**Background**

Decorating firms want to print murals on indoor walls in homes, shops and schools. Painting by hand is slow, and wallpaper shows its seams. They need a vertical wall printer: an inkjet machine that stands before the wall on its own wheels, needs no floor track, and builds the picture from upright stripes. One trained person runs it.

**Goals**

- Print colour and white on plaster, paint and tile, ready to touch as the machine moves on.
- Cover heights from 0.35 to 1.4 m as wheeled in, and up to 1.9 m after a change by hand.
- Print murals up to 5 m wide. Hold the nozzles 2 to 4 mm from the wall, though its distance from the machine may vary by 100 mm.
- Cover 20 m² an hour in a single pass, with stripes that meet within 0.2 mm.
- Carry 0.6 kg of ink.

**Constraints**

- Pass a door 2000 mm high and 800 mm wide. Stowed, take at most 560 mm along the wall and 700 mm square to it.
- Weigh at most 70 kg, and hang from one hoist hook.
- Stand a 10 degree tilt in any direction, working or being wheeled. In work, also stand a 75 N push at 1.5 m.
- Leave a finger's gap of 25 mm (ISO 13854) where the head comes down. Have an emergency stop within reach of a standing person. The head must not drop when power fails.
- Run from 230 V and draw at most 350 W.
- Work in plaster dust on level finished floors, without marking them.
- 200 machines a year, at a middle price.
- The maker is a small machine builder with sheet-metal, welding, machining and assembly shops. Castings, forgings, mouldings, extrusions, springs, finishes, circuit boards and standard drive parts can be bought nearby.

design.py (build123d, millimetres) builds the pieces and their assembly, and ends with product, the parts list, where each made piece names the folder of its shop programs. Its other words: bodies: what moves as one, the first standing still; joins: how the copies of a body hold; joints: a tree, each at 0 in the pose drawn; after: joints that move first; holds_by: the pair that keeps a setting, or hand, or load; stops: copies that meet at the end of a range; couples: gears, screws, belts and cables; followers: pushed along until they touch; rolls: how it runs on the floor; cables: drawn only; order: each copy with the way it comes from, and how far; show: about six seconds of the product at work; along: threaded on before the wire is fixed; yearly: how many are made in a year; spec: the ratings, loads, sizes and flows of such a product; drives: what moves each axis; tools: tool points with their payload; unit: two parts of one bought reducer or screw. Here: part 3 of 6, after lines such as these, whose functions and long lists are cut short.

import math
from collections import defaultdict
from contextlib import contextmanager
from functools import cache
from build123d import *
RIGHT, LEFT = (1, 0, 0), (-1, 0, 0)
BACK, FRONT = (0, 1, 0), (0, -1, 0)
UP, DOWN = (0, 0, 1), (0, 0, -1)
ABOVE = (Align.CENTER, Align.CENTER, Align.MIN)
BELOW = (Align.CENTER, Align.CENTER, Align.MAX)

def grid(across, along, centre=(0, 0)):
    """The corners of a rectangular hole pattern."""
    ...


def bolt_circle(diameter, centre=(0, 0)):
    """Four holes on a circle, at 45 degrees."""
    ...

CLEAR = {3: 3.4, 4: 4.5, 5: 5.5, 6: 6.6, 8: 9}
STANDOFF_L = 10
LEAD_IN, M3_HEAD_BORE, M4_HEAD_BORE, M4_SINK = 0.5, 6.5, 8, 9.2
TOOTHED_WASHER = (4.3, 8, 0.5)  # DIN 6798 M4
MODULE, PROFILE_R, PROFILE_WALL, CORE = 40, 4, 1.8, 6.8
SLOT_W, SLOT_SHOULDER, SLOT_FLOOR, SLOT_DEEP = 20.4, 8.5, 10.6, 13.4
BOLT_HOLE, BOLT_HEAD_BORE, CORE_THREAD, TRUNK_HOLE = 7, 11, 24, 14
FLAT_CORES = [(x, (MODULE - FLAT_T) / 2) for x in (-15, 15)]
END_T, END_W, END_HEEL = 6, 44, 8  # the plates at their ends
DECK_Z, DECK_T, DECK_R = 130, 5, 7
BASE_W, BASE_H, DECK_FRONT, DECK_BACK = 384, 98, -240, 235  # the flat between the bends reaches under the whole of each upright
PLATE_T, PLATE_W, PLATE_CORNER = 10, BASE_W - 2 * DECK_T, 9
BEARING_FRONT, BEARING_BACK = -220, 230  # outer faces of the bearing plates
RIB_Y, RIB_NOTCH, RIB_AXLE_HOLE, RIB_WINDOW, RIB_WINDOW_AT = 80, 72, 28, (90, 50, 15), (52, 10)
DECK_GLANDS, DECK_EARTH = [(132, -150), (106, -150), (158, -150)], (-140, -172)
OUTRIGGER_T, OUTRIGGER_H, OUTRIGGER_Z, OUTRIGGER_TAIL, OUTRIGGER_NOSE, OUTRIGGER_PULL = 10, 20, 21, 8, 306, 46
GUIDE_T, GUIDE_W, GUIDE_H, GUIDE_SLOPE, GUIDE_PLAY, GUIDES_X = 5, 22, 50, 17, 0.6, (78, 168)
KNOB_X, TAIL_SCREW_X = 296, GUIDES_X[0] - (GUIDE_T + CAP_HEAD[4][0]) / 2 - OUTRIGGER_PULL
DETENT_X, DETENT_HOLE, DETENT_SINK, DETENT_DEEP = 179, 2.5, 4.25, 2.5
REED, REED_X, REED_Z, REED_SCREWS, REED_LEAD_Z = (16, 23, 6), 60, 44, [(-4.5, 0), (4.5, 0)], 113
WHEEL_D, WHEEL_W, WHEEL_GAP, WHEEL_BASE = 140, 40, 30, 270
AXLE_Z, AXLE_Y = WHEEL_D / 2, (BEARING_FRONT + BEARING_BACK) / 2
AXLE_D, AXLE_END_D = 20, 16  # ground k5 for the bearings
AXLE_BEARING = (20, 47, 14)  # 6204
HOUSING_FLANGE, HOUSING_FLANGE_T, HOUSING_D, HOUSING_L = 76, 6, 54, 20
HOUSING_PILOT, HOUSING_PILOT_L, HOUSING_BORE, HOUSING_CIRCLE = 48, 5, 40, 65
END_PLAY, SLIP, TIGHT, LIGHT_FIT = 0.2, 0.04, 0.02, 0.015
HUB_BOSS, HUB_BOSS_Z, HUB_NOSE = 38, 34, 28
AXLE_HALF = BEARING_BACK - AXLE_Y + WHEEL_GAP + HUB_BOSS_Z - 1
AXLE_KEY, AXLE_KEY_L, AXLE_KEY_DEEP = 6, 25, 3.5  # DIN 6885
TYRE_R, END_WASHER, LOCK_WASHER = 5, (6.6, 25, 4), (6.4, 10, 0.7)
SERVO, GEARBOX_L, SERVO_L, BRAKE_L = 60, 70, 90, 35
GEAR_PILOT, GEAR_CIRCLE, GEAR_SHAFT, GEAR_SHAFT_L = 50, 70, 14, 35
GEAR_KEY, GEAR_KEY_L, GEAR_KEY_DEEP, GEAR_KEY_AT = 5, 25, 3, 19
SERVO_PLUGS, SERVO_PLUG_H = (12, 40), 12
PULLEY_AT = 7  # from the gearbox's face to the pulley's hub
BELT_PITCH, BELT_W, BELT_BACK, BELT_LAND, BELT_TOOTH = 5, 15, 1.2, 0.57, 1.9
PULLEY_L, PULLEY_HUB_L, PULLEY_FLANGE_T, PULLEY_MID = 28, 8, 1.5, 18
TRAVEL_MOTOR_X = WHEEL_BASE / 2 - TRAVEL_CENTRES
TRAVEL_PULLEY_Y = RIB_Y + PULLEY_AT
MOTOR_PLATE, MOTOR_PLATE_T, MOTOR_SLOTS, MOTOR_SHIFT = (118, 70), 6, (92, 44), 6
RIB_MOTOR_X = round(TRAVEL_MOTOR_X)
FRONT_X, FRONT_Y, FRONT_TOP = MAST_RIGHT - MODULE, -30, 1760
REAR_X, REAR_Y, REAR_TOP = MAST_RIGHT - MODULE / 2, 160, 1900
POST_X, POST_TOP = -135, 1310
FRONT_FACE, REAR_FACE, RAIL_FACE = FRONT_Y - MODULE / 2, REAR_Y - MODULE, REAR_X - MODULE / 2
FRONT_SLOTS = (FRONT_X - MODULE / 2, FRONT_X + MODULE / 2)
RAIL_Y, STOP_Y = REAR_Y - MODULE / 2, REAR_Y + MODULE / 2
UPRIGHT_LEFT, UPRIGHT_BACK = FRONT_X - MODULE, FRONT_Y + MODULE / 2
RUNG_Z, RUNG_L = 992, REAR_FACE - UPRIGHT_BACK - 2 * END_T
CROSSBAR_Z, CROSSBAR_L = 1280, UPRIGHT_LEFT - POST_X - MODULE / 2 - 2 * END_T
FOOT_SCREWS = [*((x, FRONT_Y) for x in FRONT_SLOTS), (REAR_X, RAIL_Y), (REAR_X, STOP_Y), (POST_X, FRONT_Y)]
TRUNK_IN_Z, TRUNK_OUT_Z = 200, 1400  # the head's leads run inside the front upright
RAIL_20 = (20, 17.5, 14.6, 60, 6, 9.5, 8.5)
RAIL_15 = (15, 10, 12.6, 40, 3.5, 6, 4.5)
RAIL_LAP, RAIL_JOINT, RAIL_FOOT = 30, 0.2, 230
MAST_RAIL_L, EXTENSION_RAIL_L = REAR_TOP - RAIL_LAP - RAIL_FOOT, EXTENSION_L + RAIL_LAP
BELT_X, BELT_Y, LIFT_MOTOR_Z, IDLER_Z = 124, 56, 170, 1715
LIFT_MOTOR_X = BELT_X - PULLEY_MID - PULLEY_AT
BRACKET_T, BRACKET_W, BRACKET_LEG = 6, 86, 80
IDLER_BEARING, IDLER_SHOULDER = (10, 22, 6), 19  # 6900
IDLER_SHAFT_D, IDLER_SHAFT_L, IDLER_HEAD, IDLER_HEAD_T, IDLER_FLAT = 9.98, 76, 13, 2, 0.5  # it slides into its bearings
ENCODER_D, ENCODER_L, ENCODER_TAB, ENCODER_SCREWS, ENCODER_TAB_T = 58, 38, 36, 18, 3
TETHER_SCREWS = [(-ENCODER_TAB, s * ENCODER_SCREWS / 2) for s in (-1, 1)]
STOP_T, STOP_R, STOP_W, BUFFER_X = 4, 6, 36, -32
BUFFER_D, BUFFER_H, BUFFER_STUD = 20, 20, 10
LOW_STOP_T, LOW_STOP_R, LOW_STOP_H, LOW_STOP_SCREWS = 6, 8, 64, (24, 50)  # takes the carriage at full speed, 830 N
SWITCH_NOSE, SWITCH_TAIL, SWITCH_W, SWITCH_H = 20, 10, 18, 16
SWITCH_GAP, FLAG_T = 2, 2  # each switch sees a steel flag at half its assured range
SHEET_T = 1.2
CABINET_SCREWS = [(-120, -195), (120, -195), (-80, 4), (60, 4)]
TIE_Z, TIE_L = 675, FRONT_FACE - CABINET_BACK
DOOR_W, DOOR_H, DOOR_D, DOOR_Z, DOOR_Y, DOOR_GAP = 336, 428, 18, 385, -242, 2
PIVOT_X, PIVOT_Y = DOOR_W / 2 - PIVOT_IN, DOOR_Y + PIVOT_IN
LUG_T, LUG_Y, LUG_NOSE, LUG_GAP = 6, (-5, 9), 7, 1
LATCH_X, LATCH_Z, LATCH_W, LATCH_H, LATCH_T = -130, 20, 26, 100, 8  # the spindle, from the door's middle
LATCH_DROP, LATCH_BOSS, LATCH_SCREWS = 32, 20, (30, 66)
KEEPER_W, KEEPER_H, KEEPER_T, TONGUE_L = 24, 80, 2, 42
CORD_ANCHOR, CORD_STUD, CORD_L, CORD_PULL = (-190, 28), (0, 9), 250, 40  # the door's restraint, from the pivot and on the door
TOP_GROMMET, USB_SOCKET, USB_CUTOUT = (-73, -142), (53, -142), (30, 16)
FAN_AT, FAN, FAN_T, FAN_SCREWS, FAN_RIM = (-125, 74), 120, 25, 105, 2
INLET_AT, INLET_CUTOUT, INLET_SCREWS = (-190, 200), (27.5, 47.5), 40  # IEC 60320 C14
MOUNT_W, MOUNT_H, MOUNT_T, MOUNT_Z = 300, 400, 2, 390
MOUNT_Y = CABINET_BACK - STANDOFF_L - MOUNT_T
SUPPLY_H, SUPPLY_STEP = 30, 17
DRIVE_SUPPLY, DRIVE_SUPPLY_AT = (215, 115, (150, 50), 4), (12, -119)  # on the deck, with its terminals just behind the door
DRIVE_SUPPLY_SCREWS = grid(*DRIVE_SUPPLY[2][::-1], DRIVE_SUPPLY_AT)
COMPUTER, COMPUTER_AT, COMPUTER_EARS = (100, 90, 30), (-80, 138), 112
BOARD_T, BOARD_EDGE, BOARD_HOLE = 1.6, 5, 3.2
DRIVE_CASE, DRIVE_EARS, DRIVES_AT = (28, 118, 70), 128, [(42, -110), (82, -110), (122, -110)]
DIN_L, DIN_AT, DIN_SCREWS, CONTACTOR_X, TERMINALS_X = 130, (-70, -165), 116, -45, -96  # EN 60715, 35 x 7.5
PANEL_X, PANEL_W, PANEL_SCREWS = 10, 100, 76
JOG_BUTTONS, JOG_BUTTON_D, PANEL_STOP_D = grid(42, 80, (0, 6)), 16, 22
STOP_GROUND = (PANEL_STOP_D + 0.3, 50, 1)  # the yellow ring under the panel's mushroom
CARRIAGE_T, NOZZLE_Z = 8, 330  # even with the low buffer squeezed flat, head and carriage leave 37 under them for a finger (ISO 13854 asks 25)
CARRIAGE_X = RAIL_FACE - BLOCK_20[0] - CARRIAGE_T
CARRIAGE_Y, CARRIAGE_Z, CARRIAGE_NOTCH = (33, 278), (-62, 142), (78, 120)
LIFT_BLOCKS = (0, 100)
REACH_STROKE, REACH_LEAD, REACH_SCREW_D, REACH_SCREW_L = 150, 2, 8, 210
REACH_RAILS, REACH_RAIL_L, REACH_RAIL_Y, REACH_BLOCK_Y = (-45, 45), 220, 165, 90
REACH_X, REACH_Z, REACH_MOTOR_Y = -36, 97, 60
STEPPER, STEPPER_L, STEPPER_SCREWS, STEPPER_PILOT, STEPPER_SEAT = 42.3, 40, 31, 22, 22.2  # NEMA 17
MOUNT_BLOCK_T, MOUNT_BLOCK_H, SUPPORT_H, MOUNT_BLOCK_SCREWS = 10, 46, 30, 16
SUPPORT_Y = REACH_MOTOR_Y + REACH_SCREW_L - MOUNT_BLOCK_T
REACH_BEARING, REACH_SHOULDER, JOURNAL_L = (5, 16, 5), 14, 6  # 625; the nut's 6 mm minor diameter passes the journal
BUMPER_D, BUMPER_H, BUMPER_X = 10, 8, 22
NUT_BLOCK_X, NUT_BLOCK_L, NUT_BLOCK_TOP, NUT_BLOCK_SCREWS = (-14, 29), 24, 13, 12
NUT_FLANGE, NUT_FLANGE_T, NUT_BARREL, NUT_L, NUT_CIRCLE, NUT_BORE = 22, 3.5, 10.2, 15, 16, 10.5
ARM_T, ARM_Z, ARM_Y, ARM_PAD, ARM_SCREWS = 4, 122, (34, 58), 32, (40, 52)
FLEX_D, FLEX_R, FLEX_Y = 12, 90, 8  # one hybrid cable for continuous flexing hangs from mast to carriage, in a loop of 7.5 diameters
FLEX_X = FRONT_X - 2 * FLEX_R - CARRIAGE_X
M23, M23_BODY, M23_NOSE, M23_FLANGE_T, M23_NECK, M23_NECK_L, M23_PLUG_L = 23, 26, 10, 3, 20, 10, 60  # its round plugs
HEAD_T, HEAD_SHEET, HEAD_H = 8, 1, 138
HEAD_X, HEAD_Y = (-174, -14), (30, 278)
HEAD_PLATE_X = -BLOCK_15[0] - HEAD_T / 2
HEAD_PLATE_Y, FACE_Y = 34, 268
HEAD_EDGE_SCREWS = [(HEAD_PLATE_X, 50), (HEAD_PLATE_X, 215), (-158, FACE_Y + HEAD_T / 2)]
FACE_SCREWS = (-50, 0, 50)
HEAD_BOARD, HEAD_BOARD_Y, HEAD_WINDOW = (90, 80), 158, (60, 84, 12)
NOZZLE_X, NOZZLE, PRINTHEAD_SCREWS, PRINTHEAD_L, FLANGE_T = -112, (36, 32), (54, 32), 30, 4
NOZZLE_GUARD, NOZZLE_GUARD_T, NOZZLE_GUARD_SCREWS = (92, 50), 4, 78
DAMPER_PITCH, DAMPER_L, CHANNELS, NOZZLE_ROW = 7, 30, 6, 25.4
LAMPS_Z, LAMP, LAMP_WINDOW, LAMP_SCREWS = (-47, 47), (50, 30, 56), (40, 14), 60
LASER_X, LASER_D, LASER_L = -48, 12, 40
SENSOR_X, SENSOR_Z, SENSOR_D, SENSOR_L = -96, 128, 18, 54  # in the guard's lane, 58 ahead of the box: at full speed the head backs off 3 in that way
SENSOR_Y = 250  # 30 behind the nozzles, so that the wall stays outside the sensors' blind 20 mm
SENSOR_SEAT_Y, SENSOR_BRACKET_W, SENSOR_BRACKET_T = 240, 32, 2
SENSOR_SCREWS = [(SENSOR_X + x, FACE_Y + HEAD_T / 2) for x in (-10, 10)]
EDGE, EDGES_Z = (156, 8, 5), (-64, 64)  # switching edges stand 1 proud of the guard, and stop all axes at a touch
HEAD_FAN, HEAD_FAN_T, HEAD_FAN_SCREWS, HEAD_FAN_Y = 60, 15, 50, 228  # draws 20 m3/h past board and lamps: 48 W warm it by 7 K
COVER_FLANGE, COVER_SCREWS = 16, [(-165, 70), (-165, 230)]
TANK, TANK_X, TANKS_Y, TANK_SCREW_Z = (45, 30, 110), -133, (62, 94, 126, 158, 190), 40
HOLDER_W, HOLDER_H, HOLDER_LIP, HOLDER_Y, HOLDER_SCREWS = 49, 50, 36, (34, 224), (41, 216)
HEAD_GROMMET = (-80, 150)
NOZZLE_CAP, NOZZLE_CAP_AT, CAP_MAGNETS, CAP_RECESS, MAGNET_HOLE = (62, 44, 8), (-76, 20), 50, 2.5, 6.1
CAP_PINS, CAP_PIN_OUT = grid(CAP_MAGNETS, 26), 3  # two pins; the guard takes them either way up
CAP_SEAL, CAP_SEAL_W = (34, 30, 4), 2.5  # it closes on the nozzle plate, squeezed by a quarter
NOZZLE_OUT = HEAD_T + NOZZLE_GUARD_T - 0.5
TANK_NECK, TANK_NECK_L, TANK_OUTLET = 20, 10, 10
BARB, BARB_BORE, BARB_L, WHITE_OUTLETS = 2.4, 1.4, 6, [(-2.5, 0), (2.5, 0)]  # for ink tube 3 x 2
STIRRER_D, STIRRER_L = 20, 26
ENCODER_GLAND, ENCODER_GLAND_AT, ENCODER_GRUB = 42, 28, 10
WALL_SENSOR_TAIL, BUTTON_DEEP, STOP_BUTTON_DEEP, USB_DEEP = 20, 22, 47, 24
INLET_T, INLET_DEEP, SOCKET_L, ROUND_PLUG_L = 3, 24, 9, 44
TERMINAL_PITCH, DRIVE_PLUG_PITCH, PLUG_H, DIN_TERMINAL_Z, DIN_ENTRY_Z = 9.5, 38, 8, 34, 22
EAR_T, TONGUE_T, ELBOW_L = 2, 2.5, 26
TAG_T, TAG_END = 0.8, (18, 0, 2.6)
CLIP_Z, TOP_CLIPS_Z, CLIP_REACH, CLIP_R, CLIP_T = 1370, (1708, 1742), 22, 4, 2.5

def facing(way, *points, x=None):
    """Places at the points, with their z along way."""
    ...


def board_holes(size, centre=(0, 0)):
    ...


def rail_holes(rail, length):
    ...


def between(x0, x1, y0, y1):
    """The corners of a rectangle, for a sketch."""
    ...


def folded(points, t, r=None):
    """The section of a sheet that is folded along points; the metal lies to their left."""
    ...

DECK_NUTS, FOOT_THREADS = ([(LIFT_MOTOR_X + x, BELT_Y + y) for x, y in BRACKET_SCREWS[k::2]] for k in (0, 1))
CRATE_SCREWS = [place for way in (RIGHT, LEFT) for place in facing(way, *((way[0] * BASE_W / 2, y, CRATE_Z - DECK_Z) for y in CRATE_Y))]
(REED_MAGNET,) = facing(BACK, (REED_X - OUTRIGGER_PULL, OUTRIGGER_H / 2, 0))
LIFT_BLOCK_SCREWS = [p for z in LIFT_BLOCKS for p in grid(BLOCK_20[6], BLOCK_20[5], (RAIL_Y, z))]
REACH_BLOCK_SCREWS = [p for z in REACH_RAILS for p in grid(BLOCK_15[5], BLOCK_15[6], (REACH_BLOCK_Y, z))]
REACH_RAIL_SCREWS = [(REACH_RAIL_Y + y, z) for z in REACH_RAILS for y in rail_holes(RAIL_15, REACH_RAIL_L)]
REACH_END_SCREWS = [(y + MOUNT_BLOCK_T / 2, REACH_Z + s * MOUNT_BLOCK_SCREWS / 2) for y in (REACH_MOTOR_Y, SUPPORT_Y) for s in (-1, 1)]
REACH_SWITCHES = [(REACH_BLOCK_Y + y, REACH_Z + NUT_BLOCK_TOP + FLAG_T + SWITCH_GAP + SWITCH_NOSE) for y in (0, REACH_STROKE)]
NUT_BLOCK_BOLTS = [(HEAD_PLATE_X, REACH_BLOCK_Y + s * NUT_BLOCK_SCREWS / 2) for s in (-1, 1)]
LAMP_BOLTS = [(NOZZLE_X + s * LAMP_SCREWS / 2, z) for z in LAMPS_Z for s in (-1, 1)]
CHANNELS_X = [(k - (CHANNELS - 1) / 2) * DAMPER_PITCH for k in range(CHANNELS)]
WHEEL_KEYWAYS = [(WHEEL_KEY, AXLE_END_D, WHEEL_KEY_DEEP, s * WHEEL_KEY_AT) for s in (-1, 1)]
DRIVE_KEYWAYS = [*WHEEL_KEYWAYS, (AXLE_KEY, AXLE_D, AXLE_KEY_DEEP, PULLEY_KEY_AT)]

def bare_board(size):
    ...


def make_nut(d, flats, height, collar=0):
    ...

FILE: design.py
def make_gearmotor(brake):
    """The gearbox's face lies on z = 0; the two plugs stand toward +x."""
    length = GEARBOX_L + SERVO_L + brake
    with BuildPart() as motor:
        with Locations((0, 0, 22 - GEARBOX_L)):
            Box(SERVO, SERVO, length - GEARBOX_L + 22, align=BELOW)
        Box(SERVO, SERVO, 12, align=BELOW)
        chamfer(motor.edges().filter_by(Axis.Z), 4)
        with BuildSketch(*(Plane.XY.offset(-z) for z in sorted({GEARBOX_L, length - 24 - brake, length - 24}))):  # seams of motor, brake and encoder
            Rectangle(SERVO + 1, SERVO + 1)
            RectangleRounded(SERVO - 2, SERVO - 2, 10, mode=Mode.SUBTRACT)
        extrude(amount=1, mode=Mode.SUBTRACT)
        Cylinder(SERVO / 2 - 0.1, GEARBOX_L - 22, align=BELOW)
        Cylinder(GEAR_PILOT / 2, 3, align=ABOVE)
        with Locations(*facing(RIGHT, *((SERVO / 2, 0, z - length) for z in SERVO_PLUGS))):
            Box(18, 16, SERVO_PLUG_H, align=ABOVE)
        Hole(GEAR_SHAFT / 2 + 0.05, 30)
        with Locations(*bolt_circle(GEAR_CIRCLE)):
            Hole(5 / 2, 10)
    return motor.part


def make_gearmotor_shaft():
    with BuildPart() as shaft:
        with Locations((0, 0, GEAR_SHAFT_L)):
            Cylinder(GEAR_SHAFT / 2, GEAR_SHAFT_L + 29.9, align=BELOW)
        chamfer(shaft.edges().group_by(Axis.Z)[-1], LEAD_IN)
        with BuildSketch(Plane((0, GEAR_SHAFT / 2 - GEAR_KEY_DEEP, GEAR_KEY_AT), x_dir=UP, z_dir=BACK)):
            SlotOverall(GEAR_KEY_L, GEAR_KEY)
        extrude(amount=GEAR_KEY, mode=Mode.SUBTRACT)
    return shaft.part


def make_encoder():
    with BuildPart() as encoder:
        Cylinder(ENCODER_D / 2, ENCODER_L, align=ABOVE)
        fillet(encoder.edges().group_by(Axis.Z)[-1], 4)
        with BuildSketch():  # the spring tether
            RectangleRounded(ENCODER_TAB + 5, ENCODER_SCREWS + 10, 3, align=(Align.MAX, Align.CENTER))
        extrude(amount=ENCODER_TAB_T)
        with Locations(*facing(FRONT, (0, 0, ENCODER_GLAND_AT))):
            Cylinder(6, ENCODER_GLAND, align=ABOVE)
        Hole(10.1, ENCODER_L - 4)
        with Locations(*facing(FRONT, (0, -ENCODER_D / 2, ENCODER_GRUB))):
            Hole(CLEAR[4] / 2, ENCODER_D / 2)
        with Locations(*TETHER_SCREWS):
            Hole(CLEAR[3] / 2)
    return encoder.part


def make_encoder_hub():
    with BuildPart() as hub:
        Cylinder(IDLER_HEAD / 2, 1, align=ABOVE)
        with Locations((0, 0, 1)):
            Cylinder(10, ENCODER_L - 5.1, align=ABOVE)
        Hole(IDLER_BEARING[0] / 2)
        with Locations(*facing(FRONT, (0, -10, ENCODER_GRUB))):
            Hole(4 / 2, 10)
    return hub.part


def make_stepper():
    with BuildPart() as motor:
        Box(STEPPER, STEPPER, STEPPER_L, align=BELOW)
        chamfer(motor.edges().filter_by(Axis.Z), 4.5)
        Cylinder(STEPPER_PILOT / 2, 2, align=ABOVE)
        with Locations(*facing(LEFT, (-STEPPER / 2, 0, 6 - STEPPER_L))):
            Box(16, 6, 4, align=ABOVE)  # the socket for its leads
        Hole(REACH_SCREW_D / 2 + 0.05, 30)
        with GridLocations(STEPPER_SCREWS, STEPPER_SCREWS, 2, 2):
            Hole(3 / 2, 4.5)
    return motor.part


def make_lead_screw():  # Tr8 x 2, its end turned down below the thread's root; the thread is not drawn
    with BuildPart() as screw:
        with Locations((0, 0, REACH_SCREW_L - JOURNAL_L)):
            Cylinder(REACH_SCREW_D / 2, REACH_SCREW_L - JOURNAL_L + 29.9, align=BELOW)
            chamfer(screw.edges().group_by(Axis.Z)[-1], 2 * LEAD_IN)
            Cylinder(REACH_BEARING[0] / 2, JOURNAL_L, align=ABOVE)
        chamfer(screw.edges().group_by(Axis.Z)[-1], LEAD_IN)
    return screw.part


def make_lead_nut():
    with BuildPart() as nut:
        Cylinder(NUT_FLANGE / 2, NUT_FLANGE_T, align=ABOVE)
        Cylinder(NUT_BARREL / 2, NUT_L - NUT_FLANGE_T, align=BELOW)
        Hole(REACH_SCREW_D / 2 + 0.05)
        with Locations(*bolt_circle(NUT_CIRCLE)):
            Hole(3.5 / 2)
    return nut.part


# ---------------------------------------------------------------- bought electrics and fittings


def make_switch():
    """An inductive switch in a block; it senses toward -x."""
    with BuildPart() as switch:
        with BuildSketch() as outline:
            Polygon(*between(-SWITCH_NOSE, SWITCH_TAIL, -SWITCH_W / 2, SWITCH_W / 2), align=None)
            fillet(outline.vertices(), 1.5)
        extrude(amount=SWITCH_H)
        Hole(CLEAR[4] / 2)
    return switch.part


def make_reed_switch():
    """The reed lies along y, between the screws."""
    with BuildPart() as switch:
        Box(*REED, align=ABOVE)
        fillet(switch.edges().filter_by(Axis.Z), 1.5)
        with Locations(*REED_SCREWS):
            Hole(CLEAR[3] / 2)
    return switch.part


def make_barrel(d, length):
    """A sensor or laser in a threaded barrel; it looks along +z from z = 0."""
    with BuildPart() as barrel:
        Cylinder(d / 2, length, align=BELOW)
        chamfer(barrel.edges().filter_by(GeomType.CIRCLE), LEAD_IN)
        Hole(d / 2 - 2, 1)
    return barrel.part


def make_wall_sensor():
    with BuildPart() as sensor:
        Cylinder(13, 30, align=ABOVE)
        fillet(sensor.edges().group_by(Axis.Z)[-1], 3)
        Cylinder(SENSOR_D / 2, WALL_SENSOR_TAIL, align=BELOW)
        with Locations((0, 0, 30)):
            Hole(8, 1)
    return sensor.part


def make_supply(supply):
    length, width, holes, thread = supply
    with BuildPart() as case:
        Box(length, width, SUPPLY_H, align=ABOVE)
        with Locations((length / 2, 0, SUPPLY_H)):
            Box(2 * SUPPLY_STEP, width, SUPPLY_H / 2, align=BELOW, mode=Mode.SUBTRACT)
        with Locations((length / 2 - SUPPLY_STEP / 2, 0, SUPPLY_H / 2)):
            with GridLocations(1, TERMINAL_PITCH, 1, 7):
                Cylinder(3.2, 3, align=ABOVE)
        with Locations((-SUPPLY_STEP / 2, 0, SUPPLY_H)):
            with GridLocations(10, 1, int(length - 2 * SUPPLY_STEP) // 10, 1):
                Box(4, width - 20, 2, mode=Mode.SUBTRACT)
        with Locations(*grid(*holes)):
            Hole(thread / 2, 6)
    return case.part


def make_drive():
    width, height, depth = DRIVE_CASE
    with BuildPart() as drive:
        Box(width, DRIVE_EARS + 10, EAR_T, align=ABOVE)
        Box(width, height, depth - 10, align=ABOVE)
        with Locations((-width / 2, 0, depth / 2 - 4)):
            with Locations(*((0, 0, z) for z in range(-20, 21, 8))):
                Box(12, height, 4, mode=Mode.SUBTRACT)  # cooling fins
        with Locations((0, 0, depth - 10)):
            with GridLocations(1, DRIVE_PLUG_PITCH, 1, 3):
                Box(12, 30, 10, align=ABOVE)  # plugs: motor, supply, signals
        with GridLocations(1, DRIVE_EARS, 1, 2):
            Hole(CLEAR[4] / 2)
    return drive.part


def make_computer():
    width, height, depth = COMPUTER
    with BuildPart() as computer:
        Box(width, height, depth, align=ABOVE)
        fillet(computer.edges().filter_by(Axis.Z), 5)
        Box(COMPUTER_EARS + 12, 30, EAR_T, align=ABOVE)
        with Locations((0, 0, depth)):
            with GridLocations(8, 1, 11, 1):
                Box(4, height, 8, mode=Mode.SUBTRACT)
        with GridLocations(COMPUTER_EARS, 1, 2, 1):
            Hole(CLEAR[4] / 2)
    return computer.part

def make_bought_board(size):
    """A board of the printhead's matched set: logic chip, memory, drivers and a row of plugs at two edges."""
    with BuildPart() as board:
        add(bare_board(size))
        with Locations((0, 0, BOARD_T)):
            Box(22, 22, 2, align=ABOVE)
            with GridLocations(52, 22, 2, 2):
                Box(14, 9, 1.5, align=ABOVE)
            with GridLocations(22, size[1] - 14, 3, 2):
                Box(18, 8, PLUG_H, align=ABOVE)
            with GridLocations(size[0] - 10, 1, 2, 1):
                Box(6, 34, PLUG_H, align=ABOVE)
    return board.part


def make_din_rail():
    with BuildPart() as rail:
        with BuildSketch(Plane.YZ):
            add(folded([(-17.5, 6.5), (-13.5, 6.5), (-13.5, 0), (13.5, 0), (13.5, 6.5), (17.5, 6.5)], 1, 0.8))
        extrude(amount=DIN_L / 2, both=True)
        with GridLocations(DIN_SCREWS, 1, 2, 1):
            Hole(CLEAR[4] / 2)
    return rail.part


def make_din_device(width, height, depth, poles):
    with BuildPart() as device:
        with Locations((0, 0, 4)):
            Box(width, height, DIN_TERMINAL_Z - 4, align=ABOVE)
            Box(width, height - 24, depth - 4, align=ABOVE)
        with Locations((0, 0, 7.5)):  # the foot that clips on the rail
            Box(width, 35, 1, align=BELOW, mode=Mode.SUBTRACT)
            Box(width, 31, 4, align=BELOW, mode=Mode.SUBTRACT)
        with Locations((0, 0, DIN_TERMINAL_Z)):
            with GridLocations(width / poles, height - 12, poles, 2):
                Hole(2, 2)  # for the screwdriver
        for way in (FRONT, BACK):
            with Locations(*facing(way, (0, way[1] * height / 2, DIN_ENTRY_Z))):
                with GridLocations(width / poles, 1, poles, 1):
                    Hole(2, 2)  # for the wires
    return device.part


def make_fan(size, t, screws):
    with BuildPart() as fan:
        with BuildSketch(Plane.XY, Plane.XY.offset(t - FLANGE_T)):
            RectangleRounded(size, size, 4)
        extrude(amount=FLANGE_T)
        Cylinder(size / 2 - 0.2, t, align=ABOVE)
        with GridLocations(screws, screws, 2, 2):
            Cylinder(4.5, t, align=ABOVE)
            Hole(CLEAR[4] / 2)
        Hole(size / 2 - FAN_RIM)
        Cylinder(0.18 * size, t - 1, align=ABOVE)
        with PolarLocations(0.32 * size, 4):
            Box(size / 3, 4, 3, align=ABOVE)
        with PolarLocations(0.3 * size, 7):
            with Locations(Location((0, 0, 0.56 * t), (35, 0, 0))):
                Box(0.3 * size, 0.18 * size, 1.5)
    return fan.part


def make_inlet():
    with BuildPart() as inlet:
        with BuildSketch():
            RectangleRounded(31, 51.5, 2)
            SlotOverall(50, 10)
        extrude(amount=INLET_T)
        Box(INLET_CUTOUT[0] - 0.8, INLET_CUTOUT[1] - 0.8, INLET_DEEP, align=BELOW)
        with Locations((0, -13.5, INLET_T)):
            Box(24, 16, 16, align=BELOW, mode=Mode.SUBTRACT)
            with Locations((-7, -2, -3), (0, 2, -3), (7, -2, -3)):
                Box(2, 4, 13, align=BELOW)
        with Locations((0, 0.3, INLET_T)):
            Box(24, 8, 1, align=ABOVE)  # fuse drawer
        with Locations(Location((0, 14, INLET_T), (0, 9, 0))):
            Box(20, 13, 6)  # rocker
        with GridLocations(INLET_SCREWS, 1, 2, 1):
            Hole(CLEAR[3] / 2)
    return inlet.part


def make_stop_button():
    with BuildPart() as button:
        with Locations((0, 0, 20)):
            Cylinder(20, 14, align=ABOVE)
        fillet(button.edges().group_by(Axis.Z)[-1], 8)
        Cylinder(10, 20, align=ABOVE)
        Cylinder(29.5 / 2, 11, align=ABOVE)
        Cylinder(22 / 2, 20, align=BELOW)
    return button.part


def make_stop_contacts():
    with BuildPart() as contacts:
        with Locations((0, 0, -14)):
            Box(30, 38, STOP_BUTTON_DEEP - 14, align=BELOW)
        Hole(22 / 2, 20)
    return contacts.part


def make_push_button(d):
    with BuildPart() as button:
        Cylinder(d / 2 + 1.2, 2, align=ABOVE)
        chamfer(button.edges().group_by(Axis.Z)[-1], 1)
        Cylinder(d / 2 - 2, 3, align=ABOVE)
        Cylinder(d / 2, 15, align=BELOW)
        Cylinder(d / 2 - 1.5, BUTTON_DEEP, align=BELOW)
    return button.part


def make_panel_stop():
    """A mushroom on a short body, which passes the yellow ring."""
    with BuildPart() as button:
        with Locations((0, 0, 12)):
            Cylinder(16, 10, align=ABOVE)
        fillet(button.edges().group_by(Axis.Z)[-1], 5)
        Cylinder(8, 12, align=ABOVE)
        Cylinder(29.5 / 2, 8, align=ABOVE)
        Cylinder(PANEL_STOP_D / 2, 15, align=BELOW)
        Cylinder(PANEL_STOP_D / 2 - 1.5, BUTTON_DEEP + STOP_GROUND[2], align=BELOW)
    return button.part


def make_round_socket():  # GX16
    with BuildPart() as socket:
        Cylinder(19 / 2, 2, align=ABOVE)
        Cylinder(16 / 2, 2 * SOCKET_L)
    return socket.part


def make_round_plug():  # GX16
    with BuildPart() as plug:
        Cylinder(19 / 2, 12, align=ABOVE)
        Cylinder(16 / 2, 30, align=ABOVE)
        with Locations((0, 0, 30)):
            Cone(7, 4.5, ROUND_PLUG_L - 30, align=ABOVE)
        Hole(16 / 2, SOCKET_L - 1)
    return plug.part


def make_usb_socket():
    with BuildPart() as socket:
        with BuildSketch():
            RectangleRounded(USB_CUTOUT[0] + 8, USB_CUTOUT[1] + 6, 8)
        extrude(amount=2.5)
        with BuildSketch():
            RectangleRounded(USB_CUTOUT[0] - 0.2, USB_CUTOUT[1] - 0.2, 2)
        extrude(amount=-USB_DEEP)
        with BuildSketch(Plane.XZ):  # the snaps
            Polygon((-15.5, -SHEET_T), (-14, -8), (14, -8), (15.5, -SHEET_T), align=None)
        extrude(amount=3, both=True)
        with GridLocations(14, 1, 2, 1):
            Box(5.2, 12.5, 16, mode=Mode.SUBTRACT)
    return socket.part


def make_latch_housing():
    with BuildPart() as housing:
        with BuildSketch():
            with Locations((0, -LATCH_DROP)):
                RectangleRounded(LATCH_W, LATCH_H, 6)
        extrude(amount=LATCH_T)
        chamfer(housing.edges().group_by(Axis.Z)[-1], 1.5)
        Cylinder(LATCH_BOSS / 2, DOOR_D + KEEPER_T - 0.2, align=BELOW)
        Hole(10.2 / 2)
        with Locations(*((0, -z) for z in LATCH_SCREWS)):
            Hole(4 / 2, LATCH_T - 0.5)
    return housing.part


def make_latch_handle():
    with BuildPart() as handle:
        with BuildSketch(Plane.XY.offset(LATCH_T + 0.1)):
            with Locations((0, -LATCH_DROP)):
                SlotOverall(LATCH_H - 16, LATCH_W - 10, rotation=90)
        extrude(amount=5)
        fillet(handle.edges().group_by(Axis.Z)[-1], 2)
        with Locations((0, 0, -DOOR_D - KEEPER_T)):
            Cylinder(10 / 2, DOOR_D + KEEPER_T + LATCH_T + 1, align=ABOVE)
            Box(7, 7, TONGUE_T - 0.2, align=BELOW)
            Hole(4 / 2, 8)
        with Locations((0, 0, LATCH_T + 5)):
            Box(1.5, 7, 4, mode=Mode.SUBTRACT)  # keyhole
    return handle.part


def make_latch_tongue():
    with BuildPart() as tongue:
        with BuildSketch():
            with Locations(((9 - TONGUE_L) / 2, 0)):
                SlotOverall(TONGUE_L + 9, 18)
            Rectangle(7.1, 7.1, mode=Mode.SUBTRACT)
        extrude(amount=-TONGUE_T)
        chamfer(tongue.faces().sort_by(Axis.Z)[-1].outer_wire().edges(), 1)
    return tongue.part


def make_cable_clip():
    """It seats on z = 0; the cable runs along y."""
    with BuildPart() as clip:
        with BuildSketch(Plane.XZ):
            Polygon(*between(-CLIP_REACH, 6, 0, CLIP_T), align=None)
            with Locations((-CLIP_REACH, CLIP_R)):
                Circle(CLIP_R)
                Circle(2, mode=Mode.SUBTRACT)
        extrude(amount=10, both=True)
        Hole(CLEAR[4] / 2)
    return clip.part


def make_mast_socket():
    """An angled M23 socket. It seats on z = 0 over the leads' hole, and its thread points along +y."""
    half, axis = M23_BODY / 2, FLEX_Y - UPRIGHT_BACK
    with BuildPart() as socket:
        with BuildSketch():
            RectangleRounded(MODULE + 16, M23_BODY + 2, 4)
        extrude(amount=EAR_T)
        with BuildSketch(Plane.YZ) as side:
            Polygon(*between(-half, ELBOW_L, 0, axis + half), align=None)
            fillet(side.vertices().sort_by_distance((-half, axis + half))[0], 18)
        extrude(amount=half, both=True)
        with BuildSketch(Plane.YZ) as way:
            Polygon(*between(-TRUNK_HOLE / 2, ELBOW_L - EAR_T, EAR_T, axis + TRUNK_HOLE / 2), align=None)
            fillet(way.vertices().sort_by_distance((-half, axis + half))[0], 12)
        extrude(amount=TRUNK_HOLE / 2, both=True, mode=Mode.SUBTRACT)
        with Locations(*facing(BACK, (0, ELBOW_L, axis))):
            Cylinder(M23 / 2, M23_NOSE, align=ABOVE)
        Cylinder(TRUNK_HOLE / 2 - 0.1, PROFILE_WALL + 0.5, align=BELOW)  # its sleeve lines the upright's hole
        Hole(TRUNK_HOLE / 2 - 1, 4)
        with GridLocations(MODULE, 1, 2, 1):
            Hole(CLEAR[6] / 2)
    return socket.part


def make_carriage_socket():  # M23
    with BuildPart() as socket:
        Cylinder(M23_BODY / 2, M23_FLANGE_T, align=ABOVE)
        Cylinder(M23 / 2, M23_FLANGE_T + M23_NOSE, align=ABOVE)
        Cylinder(M23_NECK / 2, M23_NECK_L, align=BELOW)
    return socket.part


def make_flex_plug():  # M23
    with BuildPart() as plug:
        Cylinder(M23_BODY / 2, 2 * M23_NOSE, align=ABOVE)
        Cylinder(M23_BODY / 2 - 1, M23_PLUG_L - 14, align=ABOVE)
        Cylinder(FLEX_D / 2 + 3, M23_PLUG_L, align=ABOVE)
        chamfer(plug.edges().group_by(Axis.Z)[-1], 2)
        Hole(M23 / 2, M23_NOSE + 1)
    return plug.part


# ---------------------------------------------------------------- bought parts of the head


def make_printhead():
    """Its flange seats on z = 0, and the nozzles look along +z."""
    with BuildPart() as head:
        with BuildSketch():
            RectangleRounded(*NOZZLE, 3)
        extrude(amount=NOZZLE_OUT)
        Box(PRINTHEAD_SCREWS[0] + 10, PRINTHEAD_SCREWS[1] + 12, FLANGE_T, align=BELOW)
        Box(44, 36, PRINTHEAD_L, align=BELOW)
        with Locations((0, 0, NOZZLE_OUT)):
            with GridLocations(1, 4, 1, CHANNELS):
                Box(NOZZLE_ROW, 0.6, 0.4, mode=Mode.SUBTRACT)  # rows of 180 nozzles
        with Locations(*((x, 0, -PRINTHEAD_L) for x in CHANNELS_X)):
            Cylinder(3 / 2, 6, align=BELOW)
        with Locations(*grid(*PRINTHEAD_SCREWS)):
            Hole(CLEAR[3] / 2)
        with BuildSketch():
            with Locations((-PRINTHEAD_SCREWS[0] / 2, 0)):
                Circle(3.05 / 2)
            with Locations((PRINTHEAD_SCREWS[0] / 2, 0)):
                SlotCenterToCenter(1, 3.05)
        extrude(amount=-FLANGE_T, mode=Mode.SUBTRACT)
    return head.part


def make_damper():
    with BuildPart() as damper:
        Box(DAMPER_PITCH - 1, 26, DAMPER_L, align=BELOW)
        fillet(damper.edges().filter_by(Axis.X), 4)
        Cylinder(BARB / 2, DAMPER_L + BARB_L, align=BELOW)
        Hole(2.96 / 2, 7)
    return damper.part


def make_lamp():
    width, height, depth = LAMP
    with BuildPart() as lamp:
        Box(width, height, depth, align=BELOW)
        Box(LAMP_SCREWS + 8, height, FLANGE_T, align=BELOW)
        with BuildSketch():
            RectangleRounded(*LAMP_WINDOW, 3)
        extrude(amount=HEAD_T + 1)
        with Locations((0, 0, -depth / 2)):
            with GridLocations(6, 1, 7, 1):
                Box(3, height, 28, mode=Mode.SUBTRACT)  # the heat sink, ahead of its fan
        with GridLocations(LAMP_SCREWS, 1, 2, 1):
            Hole(CLEAR[3] / 2)
    return lamp.part


def make_ink_tank(outlets):
    with BuildPart() as tank:
        Box(*TANK, align=ABOVE)
        fillet(tank.edges(), 3)
        Cylinder(TANK_NECK / 2, TANK[2] + TANK_NECK_L, align=ABOVE)
        with Locations(*outlets):
            Cylinder(BARB / 2, TANK_OUTLET, align=BELOW)
        with Locations((0, 0, 1.5)):
            Box(TANK[0] - 3, TANK[1] - 3, TANK[2] - 3, align=ABOVE, mode=Mode.SUBTRACT)
            Cylinder(TANK_NECK / 2 - 2, 2 * TANK[2], align=ABOVE, mode=Mode.SUBTRACT)
        with Locations(*outlets):
            Hole(BARB_BORE / 2)
        with Locations(*facing(RIGHT, (TANK[0] / 2, 0, TANK_SCREW_Z))):
            Cylinder(9 / 2, 10, align=BELOW)  # a boss with a moulded-in nut
            Hole(4 / 2, 8.5)
    return tank.part


def make_tank_cap():
    with BuildPart() as cap:
        with Locations((0, 0, 3)):
            Cylinder(13, TANK_NECK_L + 2, align=BELOW)
        chamfer(cap.edges().group_by(Axis.Z)[-1], 1)
        Cylinder(TANK_NECK / 2, TANK_NECK_L, align=BELOW, mode=Mode.SUBTRACT)
        with Locations((7, 0)):
            Hole(1 / 2)  # vent
    return cap.part


def make_stirrer():
    """The white tank's cap, with a small gearmotor and a paddle that keep the pigment from settling."""
    with BuildPart() as stirrer:
        add(make_tank_cap())
        Cylinder(5, STIRRER_L, align=ABOVE)
        with Locations((0, 0, STIRRER_L)):
            Cylinder(STIRRER_D / 2, STIRRER_L - 6, align=BELOW)
        Cylinder(3 / 2, TANK[2], align=BELOW)
        with Locations((0, 0, -TANK[2])):
            Box(12, 1, 8)
    return stirrer.part


def make_cap_seal():
    length, width, t = CAP_SEAL
    with BuildPart() as seal:
        with BuildSketch():
            RectangleRounded(length, width, 4)
            RectangleRounded(length - 2 * CAP_SEAL_W, width - 2 * CAP_SEAL_W, 4 - CAP_SEAL_W, mode=Mode.SUBTRACT)
        extrude(amount=t)
    return seal.part


def make_luer_port():  # ISO 80369-7
    with BuildPart() as port:
        add(make_nut(2, 8, 3))
        Cylinder(6.7 / 2, 11, align=ABOVE)
        Cylinder(5 / 2, 5, align=BELOW)
        with Locations((0, 0, 11)):
            CounterBoreHole(2 / 2, 4.3 / 2, 8)
    return port.part


def make_switching_edge():
    length, width, height = EDGE
    with BuildPart() as edge:
        Box(length, width, height, align=ABOVE)
        fillet(edge.edges().filter_by(Axis.X).group_by(Axis.Z)[-1], 3.5)
    return edge.part


# ---------------------------------------------------------------- places, in the order of assembly

PLACES, BODIES, JOINS, ORDER = defaultdict(list), defaultdict(list, frame=[]), [], []
SPLICES, SPLICE_STOPS, SPLICE_LOCKS = {"front splice": RAIL_Y, "back splice": STOP_Y}, [], []
OUTRIGGERS = {"front": (BACK, BEARING_FRONT + PLATE_T), "back": (FRONT, BEARING_BACK - PLATE_T)}  # the way that each bearing plate's inner face looks, and its y
BENCH, CARRIER = [ORDER], ["frame"]
WASHER = {4: (4.3, 9, 0.8), 5: (5.3, 10, 1), 6: (6.4, 12, 1.6), 8: (8.4, 16, 1.6)}  # ISO 7089
OVER = Rot(180, 0, 0)
DECK = Pos(0, 0, DECK_Z)
SUPPLY = DECK * Location(DRIVE_SUPPLY_AT, -90)
CARRIAGE = Pos(CARRIAGE_X, 0, NOZZLE_Z)
PANEL = Pos(PANEL_X, FRONT_FACE, CROSSBAR_Z)
HEADER = Pos(PIVOT_X, PIVOT_Y, DOOR_Z + DOOR_H / 2 + LUG_GAP)
CORD_ENDS = (HEADER * Location(CORD_ANCHOR, -CORD_PULL) * OVER,
             Location((CORD_STUD[0], DOOR_Y + CORD_STUD[1], DOOR_Z + DOOR_H / 2 - SHEET_T), CORD_PULL) * OVER)
MOUNT, DOOR = facing(FRONT, (0, MOUNT_Y, MOUNT_Z), (0, DOOR_Y, DOOR_Z))


def numbers(vector):
    return [round(v, 3) + 0 for v in vector]


def axis_of(place):
    return numbers(place.z_axis.direction)


def on(place, points=((0, 0),), z=0):
    """Places on the face z of what stands at place."""
    return [place * Pos(x, y, z) for x, y in points]


def under(place, points=((0, 0),), z=0):
    return [p * OVER for p in on(place, points, z)]


def raised(places, z):
    return [place * Pos(0, 0, z) for place in places]


def within(frame, places):
    return [frame * place for place in places]


def enter(name, places, body=None):
    """Gives the places to a piece, and returns the names of these copies."""
    copies = []
    for place in places:
        PLACES[name].append(place)
        copies.append(f"{name}-{len(PLACES[name])}")
    BODIES[body or CARRIER[-1]] += copies
    return copies


def step(copies, way=None, travel=None, **how):
    BENCH[-1].append({"put": copies, **({"from": numbers(way), "travel": travel} if way else {}), **how})


def put(name, places, way=None, travel=40, body=None, join=None, **how):
    """Fits copies of a piece. They come along their own z, unless a way is given; join is (kind, copies)."""
    copies = enter(name, places, body)
    ways = [tuple(way or axis_of(place)) for place in places]
    for one in dict.fromkeys(ways):
        step([c for c, w in zip(copies, ways) if w == one], None if {"path", "in_place"} & set(how) else one, travel, **how)
    if join:
        JOINS.extend([copy, join[1][k * len(join[1]) // len(copies)], join[0]] for k, copy in enumerate(copies))
    return copies


def unit(fixed, moving, place, body, way=None, travel=60):
    """Fits a bought unit: its fixed part, and its moving part on the body named."""
    copies = enter(fixed, [place]) + enter(moving, [place], body)
    step(copies, way or axis_of(place), travel)
    return copies


@contextmanager
def group(name, way=None, travel=None, **how):
    """What is fitted inside is built on the bench, and goes in as one."""
    BENCH.append([])
    yield
    steps = BENCH.pop()
    BENCH[-1].append({"group": name, "steps": steps})
    step(["@" + name], way, travel, **how)


@contextmanager
def moving_with(body):
    CARRIER.append(body)
    yield
    CARRIER.pop()


def screws(d, length, places, kind="Cap", washer=False, **how):
    if washer:
        put(f"Washer M{d}", places, travel=10, **how)
    put(f"{kind} screw M{d}x{length}", raised(places, WASHER[d][2] if washer else 0), travel=length + 4, **how)


def slot_nuts(d, places):
    """Hammer nuts drop into the slot, which runs along the place's x, and turn a quarter."""
    for place in places:
        put(f"Slot nut M{d}", [place], travel=14, turn={"at": numbers(place.position), "axis": axis_of(place), "angle": 90})
    return places


def bearing(size, place, body, seat):
    outer, inner = unit(f"Bearing {size} outer ring", f"Bearing {size} inner ring", place, body, travel=70)
    JOINS.append([outer, seat, "press"])
    return inner


def key_seat(place, d, deep, at):
    return within(place, facing(BACK, (0, d / 2 - deep, at), x=UP))


def set_screw(pulley, tip):
    put("Set screw M4x5", within(pulley, facing(BACK, (0, tip + 5, PULLEY_HUB_L / 2))), travel=14)


def gearmotor(axis, place, plate, plate_place, plate_t):
    """A gearmotor on its plate, with key and pulley."""
    body = f"{axis.lower()} motor shaft"
    unit(f"{axis} gearmotor", f"{axis} gearmotor shaft", place, body)
    put(plate, [plate_place], axis_of(place))
    screws(5, 12, on(place, bolt_circle(GEAR_CIRCLE), plate_t))
    with moving_with(body):
        put("Motor key", key_seat(place, GEAR_SHAFT, GEAR_KEY_DEEP, GEAR_KEY_AT), travel=10)
        put(f"{axis} motor pulley", on(place, z=PULLEY_AT))
        set_screw(*on(place, z=PULLEY_AT), GEAR_SHAFT / 2 - GEAR_KEY_DEEP + GEAR_KEY)


def rail_on_profile(name, place, holes, end, travel):
    seats = on(place, [(x, 0) for x in holes])
    put("Slot nut M5", seats, end, travel)
    put(name, [place])
    screws(5, 20, raised(seats, RAIL_20[1] - RAIL_20[6]))


def through_bolts(length, places):
    """They pass across an upright; each head lies sunk in a slot, on the profile's core, and is tightened to 7 N m."""
    put(f"Cap screw M6x{length}", raised(places, -SLOT_DEEP), travel=length + 20)


def cross_member(name, way, face, length):
    """A flat profile with its end plates. It goes in from the side, and is bolted through 40 of upright at its start and 80 at its end."""
    (start,), span = facing(way, face, x=UP), length + 2 * END_T
    ends = [start * Rot(0, 180, 0), start * Pos(0, 0, span)]
    with group(name.lower(), start.y_axis.direction, 50):
        put(name, on(start, z=END_T))
        put("End plate", ends)
        screws(4, 16, [place for end in ends for place in on(end, FLAT_CORES)], "Countersunk")
    for end, depth in zip(ends, (MODULE, 2 * MODULE)):
        through_bolts(depth - 5, on(end, z=depth))


def earth_tag(place):
    """One lug for one wire, between toothed washers: the lower one bites into the sheet, the upper one locks."""
    t = TOOTHED_WASHER[2]
    for name, z in (("Toothed washer", 0), ("Earth tag", t), ("Toothed washer", t + TAG_T)):
        put(name, on(place, z=z), travel=15)
    return on(place, z=TAG_T + 2 * t)


def fit_chassis():
    deck = put("Deck", [DECK])
    put("Chassis rib", facing(FRONT, (0, RIB_Y - PLATE_T, AXLE_Z)), DOWN, BASE_H, join=("weld", deck))
    put("Foot plate", on(DECK, z=-DECK_T), DOWN, BASE_H, join=("weld", deck))
    for (side, (inward, face)), y in zip(OUTRIGGERS.items(), (BEARING_FRONT, BEARING_BACK - PLATE_T)):
        guides = facing((inward[1], 0, 0), *((x, face + inward[1] * GUIDE_W / 2, OUTRIGGER_Z) for x in GUIDES_X), x=inward)
        with group(f"{side} bearing plate", -Vector(inward), 60):
            plate = put("Bearing plate", facing(FRONT, (0, y, AXLE_Z)))
            put("Outrigger guide", guides, inward, join=("weld", plate))  # TIG, in line on a gauge bar
        JOINS.append([*plate, *deck, "weld"])
    put("Clinch nut M6", under(DECK, DECK_NUTS, -DECK_T), join=("press", deck))
    put("Clinch nut M4", under(DECK, [DECK_EARTH], -DECK_T), join=("press", deck))
    put("Cable gland", on(DECK, DECK_GLANDS))
    screws(4, 10, earth_tag(DECK * Location(DECK_EARTH, 90)))
    put("Drive supply", [SUPPLY])
    screws(4, 10, under(DECK, DRIVE_SUPPLY_SCREWS, -DECK_T))
    bracket = DECK * Pos(LIFT_MOTOR_X, BELT_Y)
    with group("lift drive", UP, 60):
        gearmotor("Lift", *facing(RIGHT, (LIFT_MOTOR_X, BELT_Y, LIFT_MOTOR_Z), x=FRONT), "Lift motor bracket", bracket, BRACKET_T)
    screws(6, 16, on(DECK, DECK_NUTS, BRACKET_T))
    screws(6, 20, on(DECK, FOOT_THREADS, BRACKET_T))
    screws(6, 8, within(DECK, CRATE_SCREWS), "Button")


def fit_mast():
    upright = put("Front upright", on(DECK, [(FRONT_X, FRONT_Y)]))
    put("Mast cable bush", facing(FRONT, (FRONT_X, FRONT_FACE, TRUNK_IN_Z)), travel=6, join=("press", upright))  # its barbs are not drawn
    screws(8, 25, under(DECK, FOOT_SCREWS[:2], -DECK_T))
    nuts = slot_nuts(6, facing(BACK, *((x, UPRIGHT_BACK, TRUNK_OUT_Z) for x in FRONT_SLOTS), x=UP))
    put("Mast socket", facing(BACK, (FRONT_X, UPRIGHT_BACK, TRUNK_OUT_Z)))  # its leads drop down the upright; their crimped contacts then click into their housings
    screws(6, 12, raised(nuts, EAR_T))
    put("Post", on(DECK, [(POST_X, FRONT_Y)]))
    screws(8, 25, under(DECK, FOOT_SCREWS[4:], -DECK_T))
    with group("cabinet", path=[[0, 0, SUPPLY_H + 5], [0, -300, 0]]):
        fit_cabinet()
    put("Wide tie", facing(FRONT, (FRONT_X, FRONT_FACE, TIE_Z)), RIGHT, 90)
    put("Narrow tie", facing(FRONT, (POST_X, FRONT_FACE, TIE_Z)), LEFT, 90)
    through_bolts(110, facing(BACK, *((x, UPRIGHT_BACK, TIE_Z) for x in (POST_X, *FRONT_SLOTS))))
    screws(6, 12, under(DECK, CABINET_SCREWS, -DECK_T), washer=True)
    with group("rear upright", UP, 120):
        upright = put("Rear upright", [DECK * Location((REAR_X, REAR_Y), 90)])
        put("Register pin", [Pos(REAR_X, y, REAR_TOP) for y in (RAIL_Y, STOP_Y)], join=("glue", upright))  # retaining compound
        rail_on_profile("Mast rail", *facing(LEFT, (RAIL_FACE, RAIL_Y, RAIL_FOOT + MAST_RAIL_L / 2), x=UP), rail_holes(RAIL_20, MAST_RAIL_L), UP, REAR_TOP)
    screws(8, 35, under(DECK, FOOT_SCREWS[2:4], -DECK_T - PLATE_T), washer=True)
    cross_member("Rung", BACK, (REAR_X, UPRIGHT_BACK, RUNG_Z), RUNG_L)
    cross_member("Crossbar", RIGHT, (POST_X + MODULE / 2, FRONT_Y, CROSSBAR_Z), CROSSBAR_L)
    stop = Pos(RAIL_FACE, STOP_Y, NOZZLE_Z + CARRIAGE_Z[0] - BUFFER_H)
    nuts = slot_nuts(6, within(stop, facing(LEFT, *((0, 0, -z) for z in LOW_STOP_SCREWS), x=UP)))
    put("Low stop", [stop], LEFT)
    screws(6, 16, raised(nuts, LOW_STOP_T))
    put("Buffer", on(stop, [(BUFFER_X, 0)]))


def fit_outriggers():
    for side, (inward, face) in OUTRIGGERS.items():
        near, middle, far = (face + inward[1] * (GUIDE_W + s * OUTRIGGER_T) / 2 for s in (-1, 0, 1))
        (bar,), (reed,) = facing(FRONT, (0, middle, OUTRIGGER_Z)), facing(inward, (REED_X, face, REED_Z))
        put("Reed switch", [reed])
        screws(3, 12, on(reed, REED_SCREWS, REED[2]))
        with moving_with(f"{side} outrigger"):
            with group(f"{side} outrigger", RIGHT, BASE_W):
                outrigger = put("Outrigger", [bar])
                put("Magnet", on(bar * REED_MAGNET, z=-3), join=("glue", outrigger))  # epoxy
                put("Pull knob", facing(inward, (KNOB_X, far, OUTRIGGER_Z)))
            screws(4, 10, facing(inward, (TAIL_SCREW_X, far, OUTRIGGER_Z)))
        unit("Ball plunger", "Plunger ball", *raised(facing(inward, (DETENT_X, near, OUTRIGGER_Z)), -GUIDE_PLAY / 2), f"{side} detent", -Vector(inward), 25)


def fit_running_gear():
    motor, pulley = facing(BACK, (TRAVEL_MOTOR_X, RIB_Y, AXLE_Z), (WHEEL_BASE / 2, TRAVEL_PULLEY_Y, AXLE_Z))
    with group("travel drive", DOWN, BASE_H):
        gearmotor("Travel", motor, "Motor plate", motor, MOTOR_PLATE_T)
    screws(6, 16, on(*facing(BACK, (RIB_MOTOR_X, RIB_Y, AXLE_Z)), grid(*MOTOR_SLOTS), MOTOR_PLATE_T), washer=True)
    put("Travel belt", on(motor, z=PULLEY_AT + PULLEY_MID - BELT_W / 2), in_place="wound")  # endless: hung in before the axle goes through
    put("Axle pulley", [pulley], LEFT, 10, body="drive axle")
    for name, x, keyways in (("Drive axle", WHEEL_BASE / 2, DRIVE_KEYWAYS), ("Free axle", -WHEEL_BASE / 2, WHEEL_KEYWAYS)):
        body, (middle,) = name.lower(), facing(BACK, (x, AXLE_Y, AXLE_Z))
        keys = [place for _, *seat in keyways for place in key_seat(middle, *seat)]
        with group(body, FRONT, 2 * AXLE_HALF), moving_with(body):
            (shaft,) = put(name, [middle])
            put("Axle key", keys[2:], travel=10)
        for way, y, key in ((FRONT, BEARING_FRONT, keys[0]), (BACK, BEARING_BACK, keys[1])):
            (seat,) = facing(way, (x, y, AXLE_Z), x=DOWN)
            (housing,) = put("Bearing housing", [seat], travel=80)
            screws(5, 16, on(seat, bolt_circle(HOUSING_CIRCLE), HOUSING_FLANGE_T))
            JOINS.append([bearing(6204, *on(seat, z=HOUSING_L - AXLE_BEARING[2]), body, housing), shaft, "press"])
            with moving_with(body):
                put("Thrust ring", on(seat, z=HOUSING_L + END_PLAY), travel=50)
                put("Wheel key", [key], travel=10)
                with group(f"wheel {len(PLACES['Tyre']) + 1}", way, 60):
                    hub = put("Wheel hub", on(seat, z=WHEEL_GAP))
                    put("Tyre", on(seat, z=WHEEL_GAP), in_place="poured", join=("overmould", hub))
                put("Wheel washer", on(seat, z=WHEEL_GAP + HUB_BOSS_Z))
                put("Lock washer", on(seat, z=WHEEL_GAP + HUB_BOSS_Z + END_WASHER[2]))
                screws(6, 20, on(seat, z=WHEEL_GAP + HUB_BOSS_Z + END_WASHER[2] + LOCK_WASHER[2]), "Button")
    with moving_with("drive axle"):
        set_screw(pulley, AXLE_D / 2 - AXLE_KEY_DEEP + AXLE_KEY)


def fit_head_face():
    (face,) = within(CARRIAGE, facing(BACK, (0, FACE_Y, 0)))
    nozzles = face * Pos(NOZZLE_X, 0)
    plate = put("Face plate", [face])
    put("Dowel 3x10", under(nozzles, [(s * PRINTHEAD_SCREWS[0] / 2, 0) for s in (-1, 1)], HEAD_T - 1), join=("press", plate))
    put("Nozzle guard", on(nozzles, z=HEAD_T))
    screws(3, 12, under(nozzles, [(s * NOZZLE_GUARD_SCREWS / 2, 0) for s in (-1, 1)]))
    head = put("Printhead", [nozzles], FRONT)
    screws(3, 10, under(nozzles, grid(*PRINTHEAD_SCREWS), -FLANGE_T))
    put("Ink damper", on(nozzles, [(x, 0) for x in CHANNELS_X], -PRINTHEAD_L), FRONT, join=("press", head))
    put("UV lamp", on(nozzles, [(0, z) for z in LAMPS_Z]), FRONT, 70)
    screws(3, 10, under(face, LAMP_BOLTS, -FLANGE_T))
    put("Cross laser", on(face, [(LASER_X, 0)], HEAD_T + NOZZLE_GUARD_T), travel=60)
    put("Panel nut M12", on(face, [(LASER_X, 0)], HEAD_T) + under(face, [(LASER_X, 0)]), travel=60)
    put("Switching edge", on(face, [(sum(HEAD_X) / 2, z) for z in EDGES_Z], HEAD_T), join=("glue", plate))

def fit_head():
    (plate,) = within(CARRIAGE, facing(LEFT, (HEAD_PLATE_X, 0, 0)))
    top, pillars = HEAD_H / 2 + HEAD_SHEET, board_holes(HEAD_BOARD, (HEAD_BOARD_Y, 0))
    put("Head plate", [plate])
    screws(3, 10, on(plate, REACH_BLOCK_SCREWS, HEAD_T / 2 - 1.5))
    put("Pillar M3", on(plate, pillars, HEAD_T / 2))
    put("Head board", on(plate, [(HEAD_BOARD_Y, 0)], HEAD_T / 2 + STANDOFF_L))
    screws(3, 6, on(plate, pillars, HEAD_T / 2 + STANDOFF_L + BOARD_T), "Button")
    with group("head face", BACK, 80):
        fit_head_face()
    screws(4, 10, within(CARRIAGE, facing(BACK, *((HEAD_PLATE_X, FACE_Y + HEAD_T - 4.5, z) for z in FACE_SCREWS))))
    holder = CARRIAGE * Pos(TANK_X, 0, top)
    with group("head box", LEFT, 180):
        box = put("Head box", [CARRIAGE])
        put("Head floor", [CARRIAGE], DOWN, join=("weld", box))
        put("Clinch nut M4", under(holder, [(0, y) for y in HOLDER_SCREWS], -HEAD_SHEET), join=("press", box))
        put("Head grommet", on(CARRIAGE, [HEAD_GROMMET], top) + under(CARRIAGE, [HEAD_GROMMET], -top))
    screws(4, 8, on(CARRIAGE, HEAD_EDGE_SCREWS, top) + under(CARRIAGE, HEAD_EDGE_SCREWS, -top), "Button")
    put("Tank holder", [holder])
    screws(4, 6, on(holder, [(0, y) for y in HOLDER_SCREWS], HEAD_SHEET), "Button")
    tanks = on(holder, [(0, y) for y in TANKS_Y], HEAD_SHEET)
    put("White tank", tanks[:1], travel=70)
    put("Ink tank", tanks[1:], travel=70)
    screws(4, 8, [tank * facing(RIGHT, (TANK[0] / 2 + HEAD_SHEET, 0, TANK_SCREW_Z))[0] for tank in tanks], "Button")
    put("Ink stirrer", raised(tanks[:1], TANK[2] + TANK_NECK_L), travel=130)
    put("Tank cap", raised(tanks[1:], TANK[2] + TANK_NECK_L))
    for name, way, side in (("lower sensor", DOWN, LEFT), ("upper sensor", UP, RIGHT)):
        foot, seat = within(CARRIAGE, facing(way, (SENSOR_X, 0, way[2] * top), x=side) + facing(BACK, (SENSOR_X, SENSOR_SEAT_Y, way[2] * SENSOR_Z)))
        with group(name, way, 60):
            put("Sensor bracket", [foot])
            put("Ultrasonic sensor", on(seat, z=SENSOR_Y - SENSOR_SEAT_Y), travel=60)
            put("Panel nut M18", [seat, *under(seat, z=-SENSOR_BRACKET_T)], travel=60)
        screws(4, 10, on(foot, [(x - SENSOR_X, y) for x, y in SENSOR_SCREWS], SENSOR_BRACKET_T))
    with group("head cover", LEFT, 40):
        cover = put("Head cover", on(CARRIAGE, [(HEAD_X[0], 0)]))
        put("Clinch nut M4", under(CARRIAGE, COVER_SCREWS, top - 2 * HEAD_SHEET) + on(CARRIAGE, COVER_SCREWS, 2 * HEAD_SHEET - top), join=("press", cover))
        (fan,), corners = within(CARRIAGE, facing(RIGHT, (HEAD_X[0] + HEAD_SHEET, HEAD_FAN_Y, 0))), grid(HEAD_FAN_SCREWS, HEAD_FAN_SCREWS)
        put("Head fan", [fan])
        screws(4, 25, under(fan, corners, -HEAD_SHEET))
        put("Nut M4", on(fan, corners, HEAD_FAN_T), travel=12)
    screws(4, 6, on(CARRIAGE, COVER_SCREWS, top) + under(CARRIAGE, COVER_SCREWS, -top), "Button")
    (parked,) = within(CARRIAGE, facing(BACK, (NOZZLE_CAP_AT[0], HEAD_Y[0], NOZZLE_CAP_AT[1])))  # the cap waits on the box while the head prints
    with group("nozzle cap", FRONT, 30):
        cap = put("Nozzle cap", [parked])
        magnets = put("Magnet", on(parked, [(s * CAP_MAGNETS / 2, 0) for s in (-1, 1)], -3), join=("glue", cap))
        put("Dowel 3x10", on(parked, CAP_PINS[::2], CAP_PIN_OUT - 10), join=("press", cap))
        put("Cap seal", on(parked, z=-CAP_RECESS), join=("glue", cap))
        put("Priming port", under(parked, z=-NOZZLE_CAP[2]))
    JOINS.extend([magnet, *box, "magnet"] for magnet in magnets)


def fit_reach_drive():
    motor, nut, support = within(CARRIAGE, facing(BACK, *((REACH_X, y, REACH_Z) for y in (REACH_MOTOR_Y, REACH_BLOCK_Y + NUT_BLOCK_L / 2, SUPPORT_Y))))
    _, screw = unit("Reach stepper", "Reach lead screw", motor, "reach screw")
    put("Stepper mount", [motor], travel=REACH_SCREW_L + 10)
    screws(3, 10, on(motor, grid(STEPPER_SCREWS, STEPPER_SCREWS), MOUNT_BLOCK_T - 3.5))
    with moving_with("head"):
        block = put("Nut block", on(CARRIAGE, [(REACH_X, REACH_BLOCK_Y)], REACH_Z), BACK, REACH_SCREW_L)
        put("Reach nut", [nut], travel=REACH_SCREW_L)
        screws(3, 10, on(nut, bolt_circle(NUT_CIRCLE), NUT_FLANGE_T))
        put("Bumper", on(nut, [(BUMPER_X, 0)], -NUT_BLOCK_L) + under(nut, [(BUMPER_X, 0)]), RIGHT, join=("glue", block))
    (seat,) = put("Screw support", [support])
    JOINS.append([bearing(625, *on(support, z=MOUNT_BLOCK_T - REACH_BEARING[2]), "reach screw", seat), screw, "press"])  # on the screw's turned end


def fit_carriage():
    (plate,) = within(CARRIAGE, facing(RIGHT, (0, 0, 0)))
    put("Carriage plate", [plate])
    put("Lift guide block", facing(LEFT, *((RAIL_FACE, RAIL_Y, NOZZLE_Z + z) for z in LIFT_BLOCKS), x=UP), RIGHT)
    screws(5, 12, under(plate, LIFT_BLOCK_SCREWS))
    put("Reach rail", within(CARRIAGE, facing(LEFT, *((0, REACH_RAIL_Y, z) for z in REACH_RAILS))))
    screws(3, 12, under(plate, REACH_RAIL_SCREWS, RAIL_15[6] - RAIL_15[1]))
    with moving_with("head"):
        put("Reach guide block", within(CARRIAGE, facing(LEFT, *((0, REACH_BLOCK_Y, z) for z in REACH_RAILS))), FRONT, 110)
        fit_head()
    with group("reach drive", UP, 80):
        fit_reach_drive()
    screws(5, 16, on(plate, REACH_END_SCREWS, CARRIAGE_T))
    with moving_with("head"):
        put("Reach flag", on(CARRIAGE, [(HEAD_PLATE_X, REACH_BLOCK_Y)], REACH_Z + NUT_BLOCK_TOP))
        screws(4, 50, on(CARRIAGE, NUT_BLOCK_BOLTS, REACH_Z + NUT_BLOCK_TOP + FLAG_T))
    switches = within(CARRIAGE, facing(LEFT, *((0, y, z) for y, z in REACH_SWITCHES), x=UP))
    put("Limit switch", switches, UP)
    screws(4, 25, raised(switches, SWITCH_H))
    with group("cable arm", UP, 80):
        put("Cable arm", [CARRIAGE])
        put("Carriage socket", under(CARRIAGE, [(FLEX_X, FLEX_Y)], ARM_Z))
        put("Panel nut M20", on(CARRIAGE, [(FLEX_X, FLEX_Y)], ARM_Z + ARM_T))
    screws(4, 12, on(plate, [(y, REACH_Z) for y in ARM_SCREWS], CARRIAGE_T), "Button")
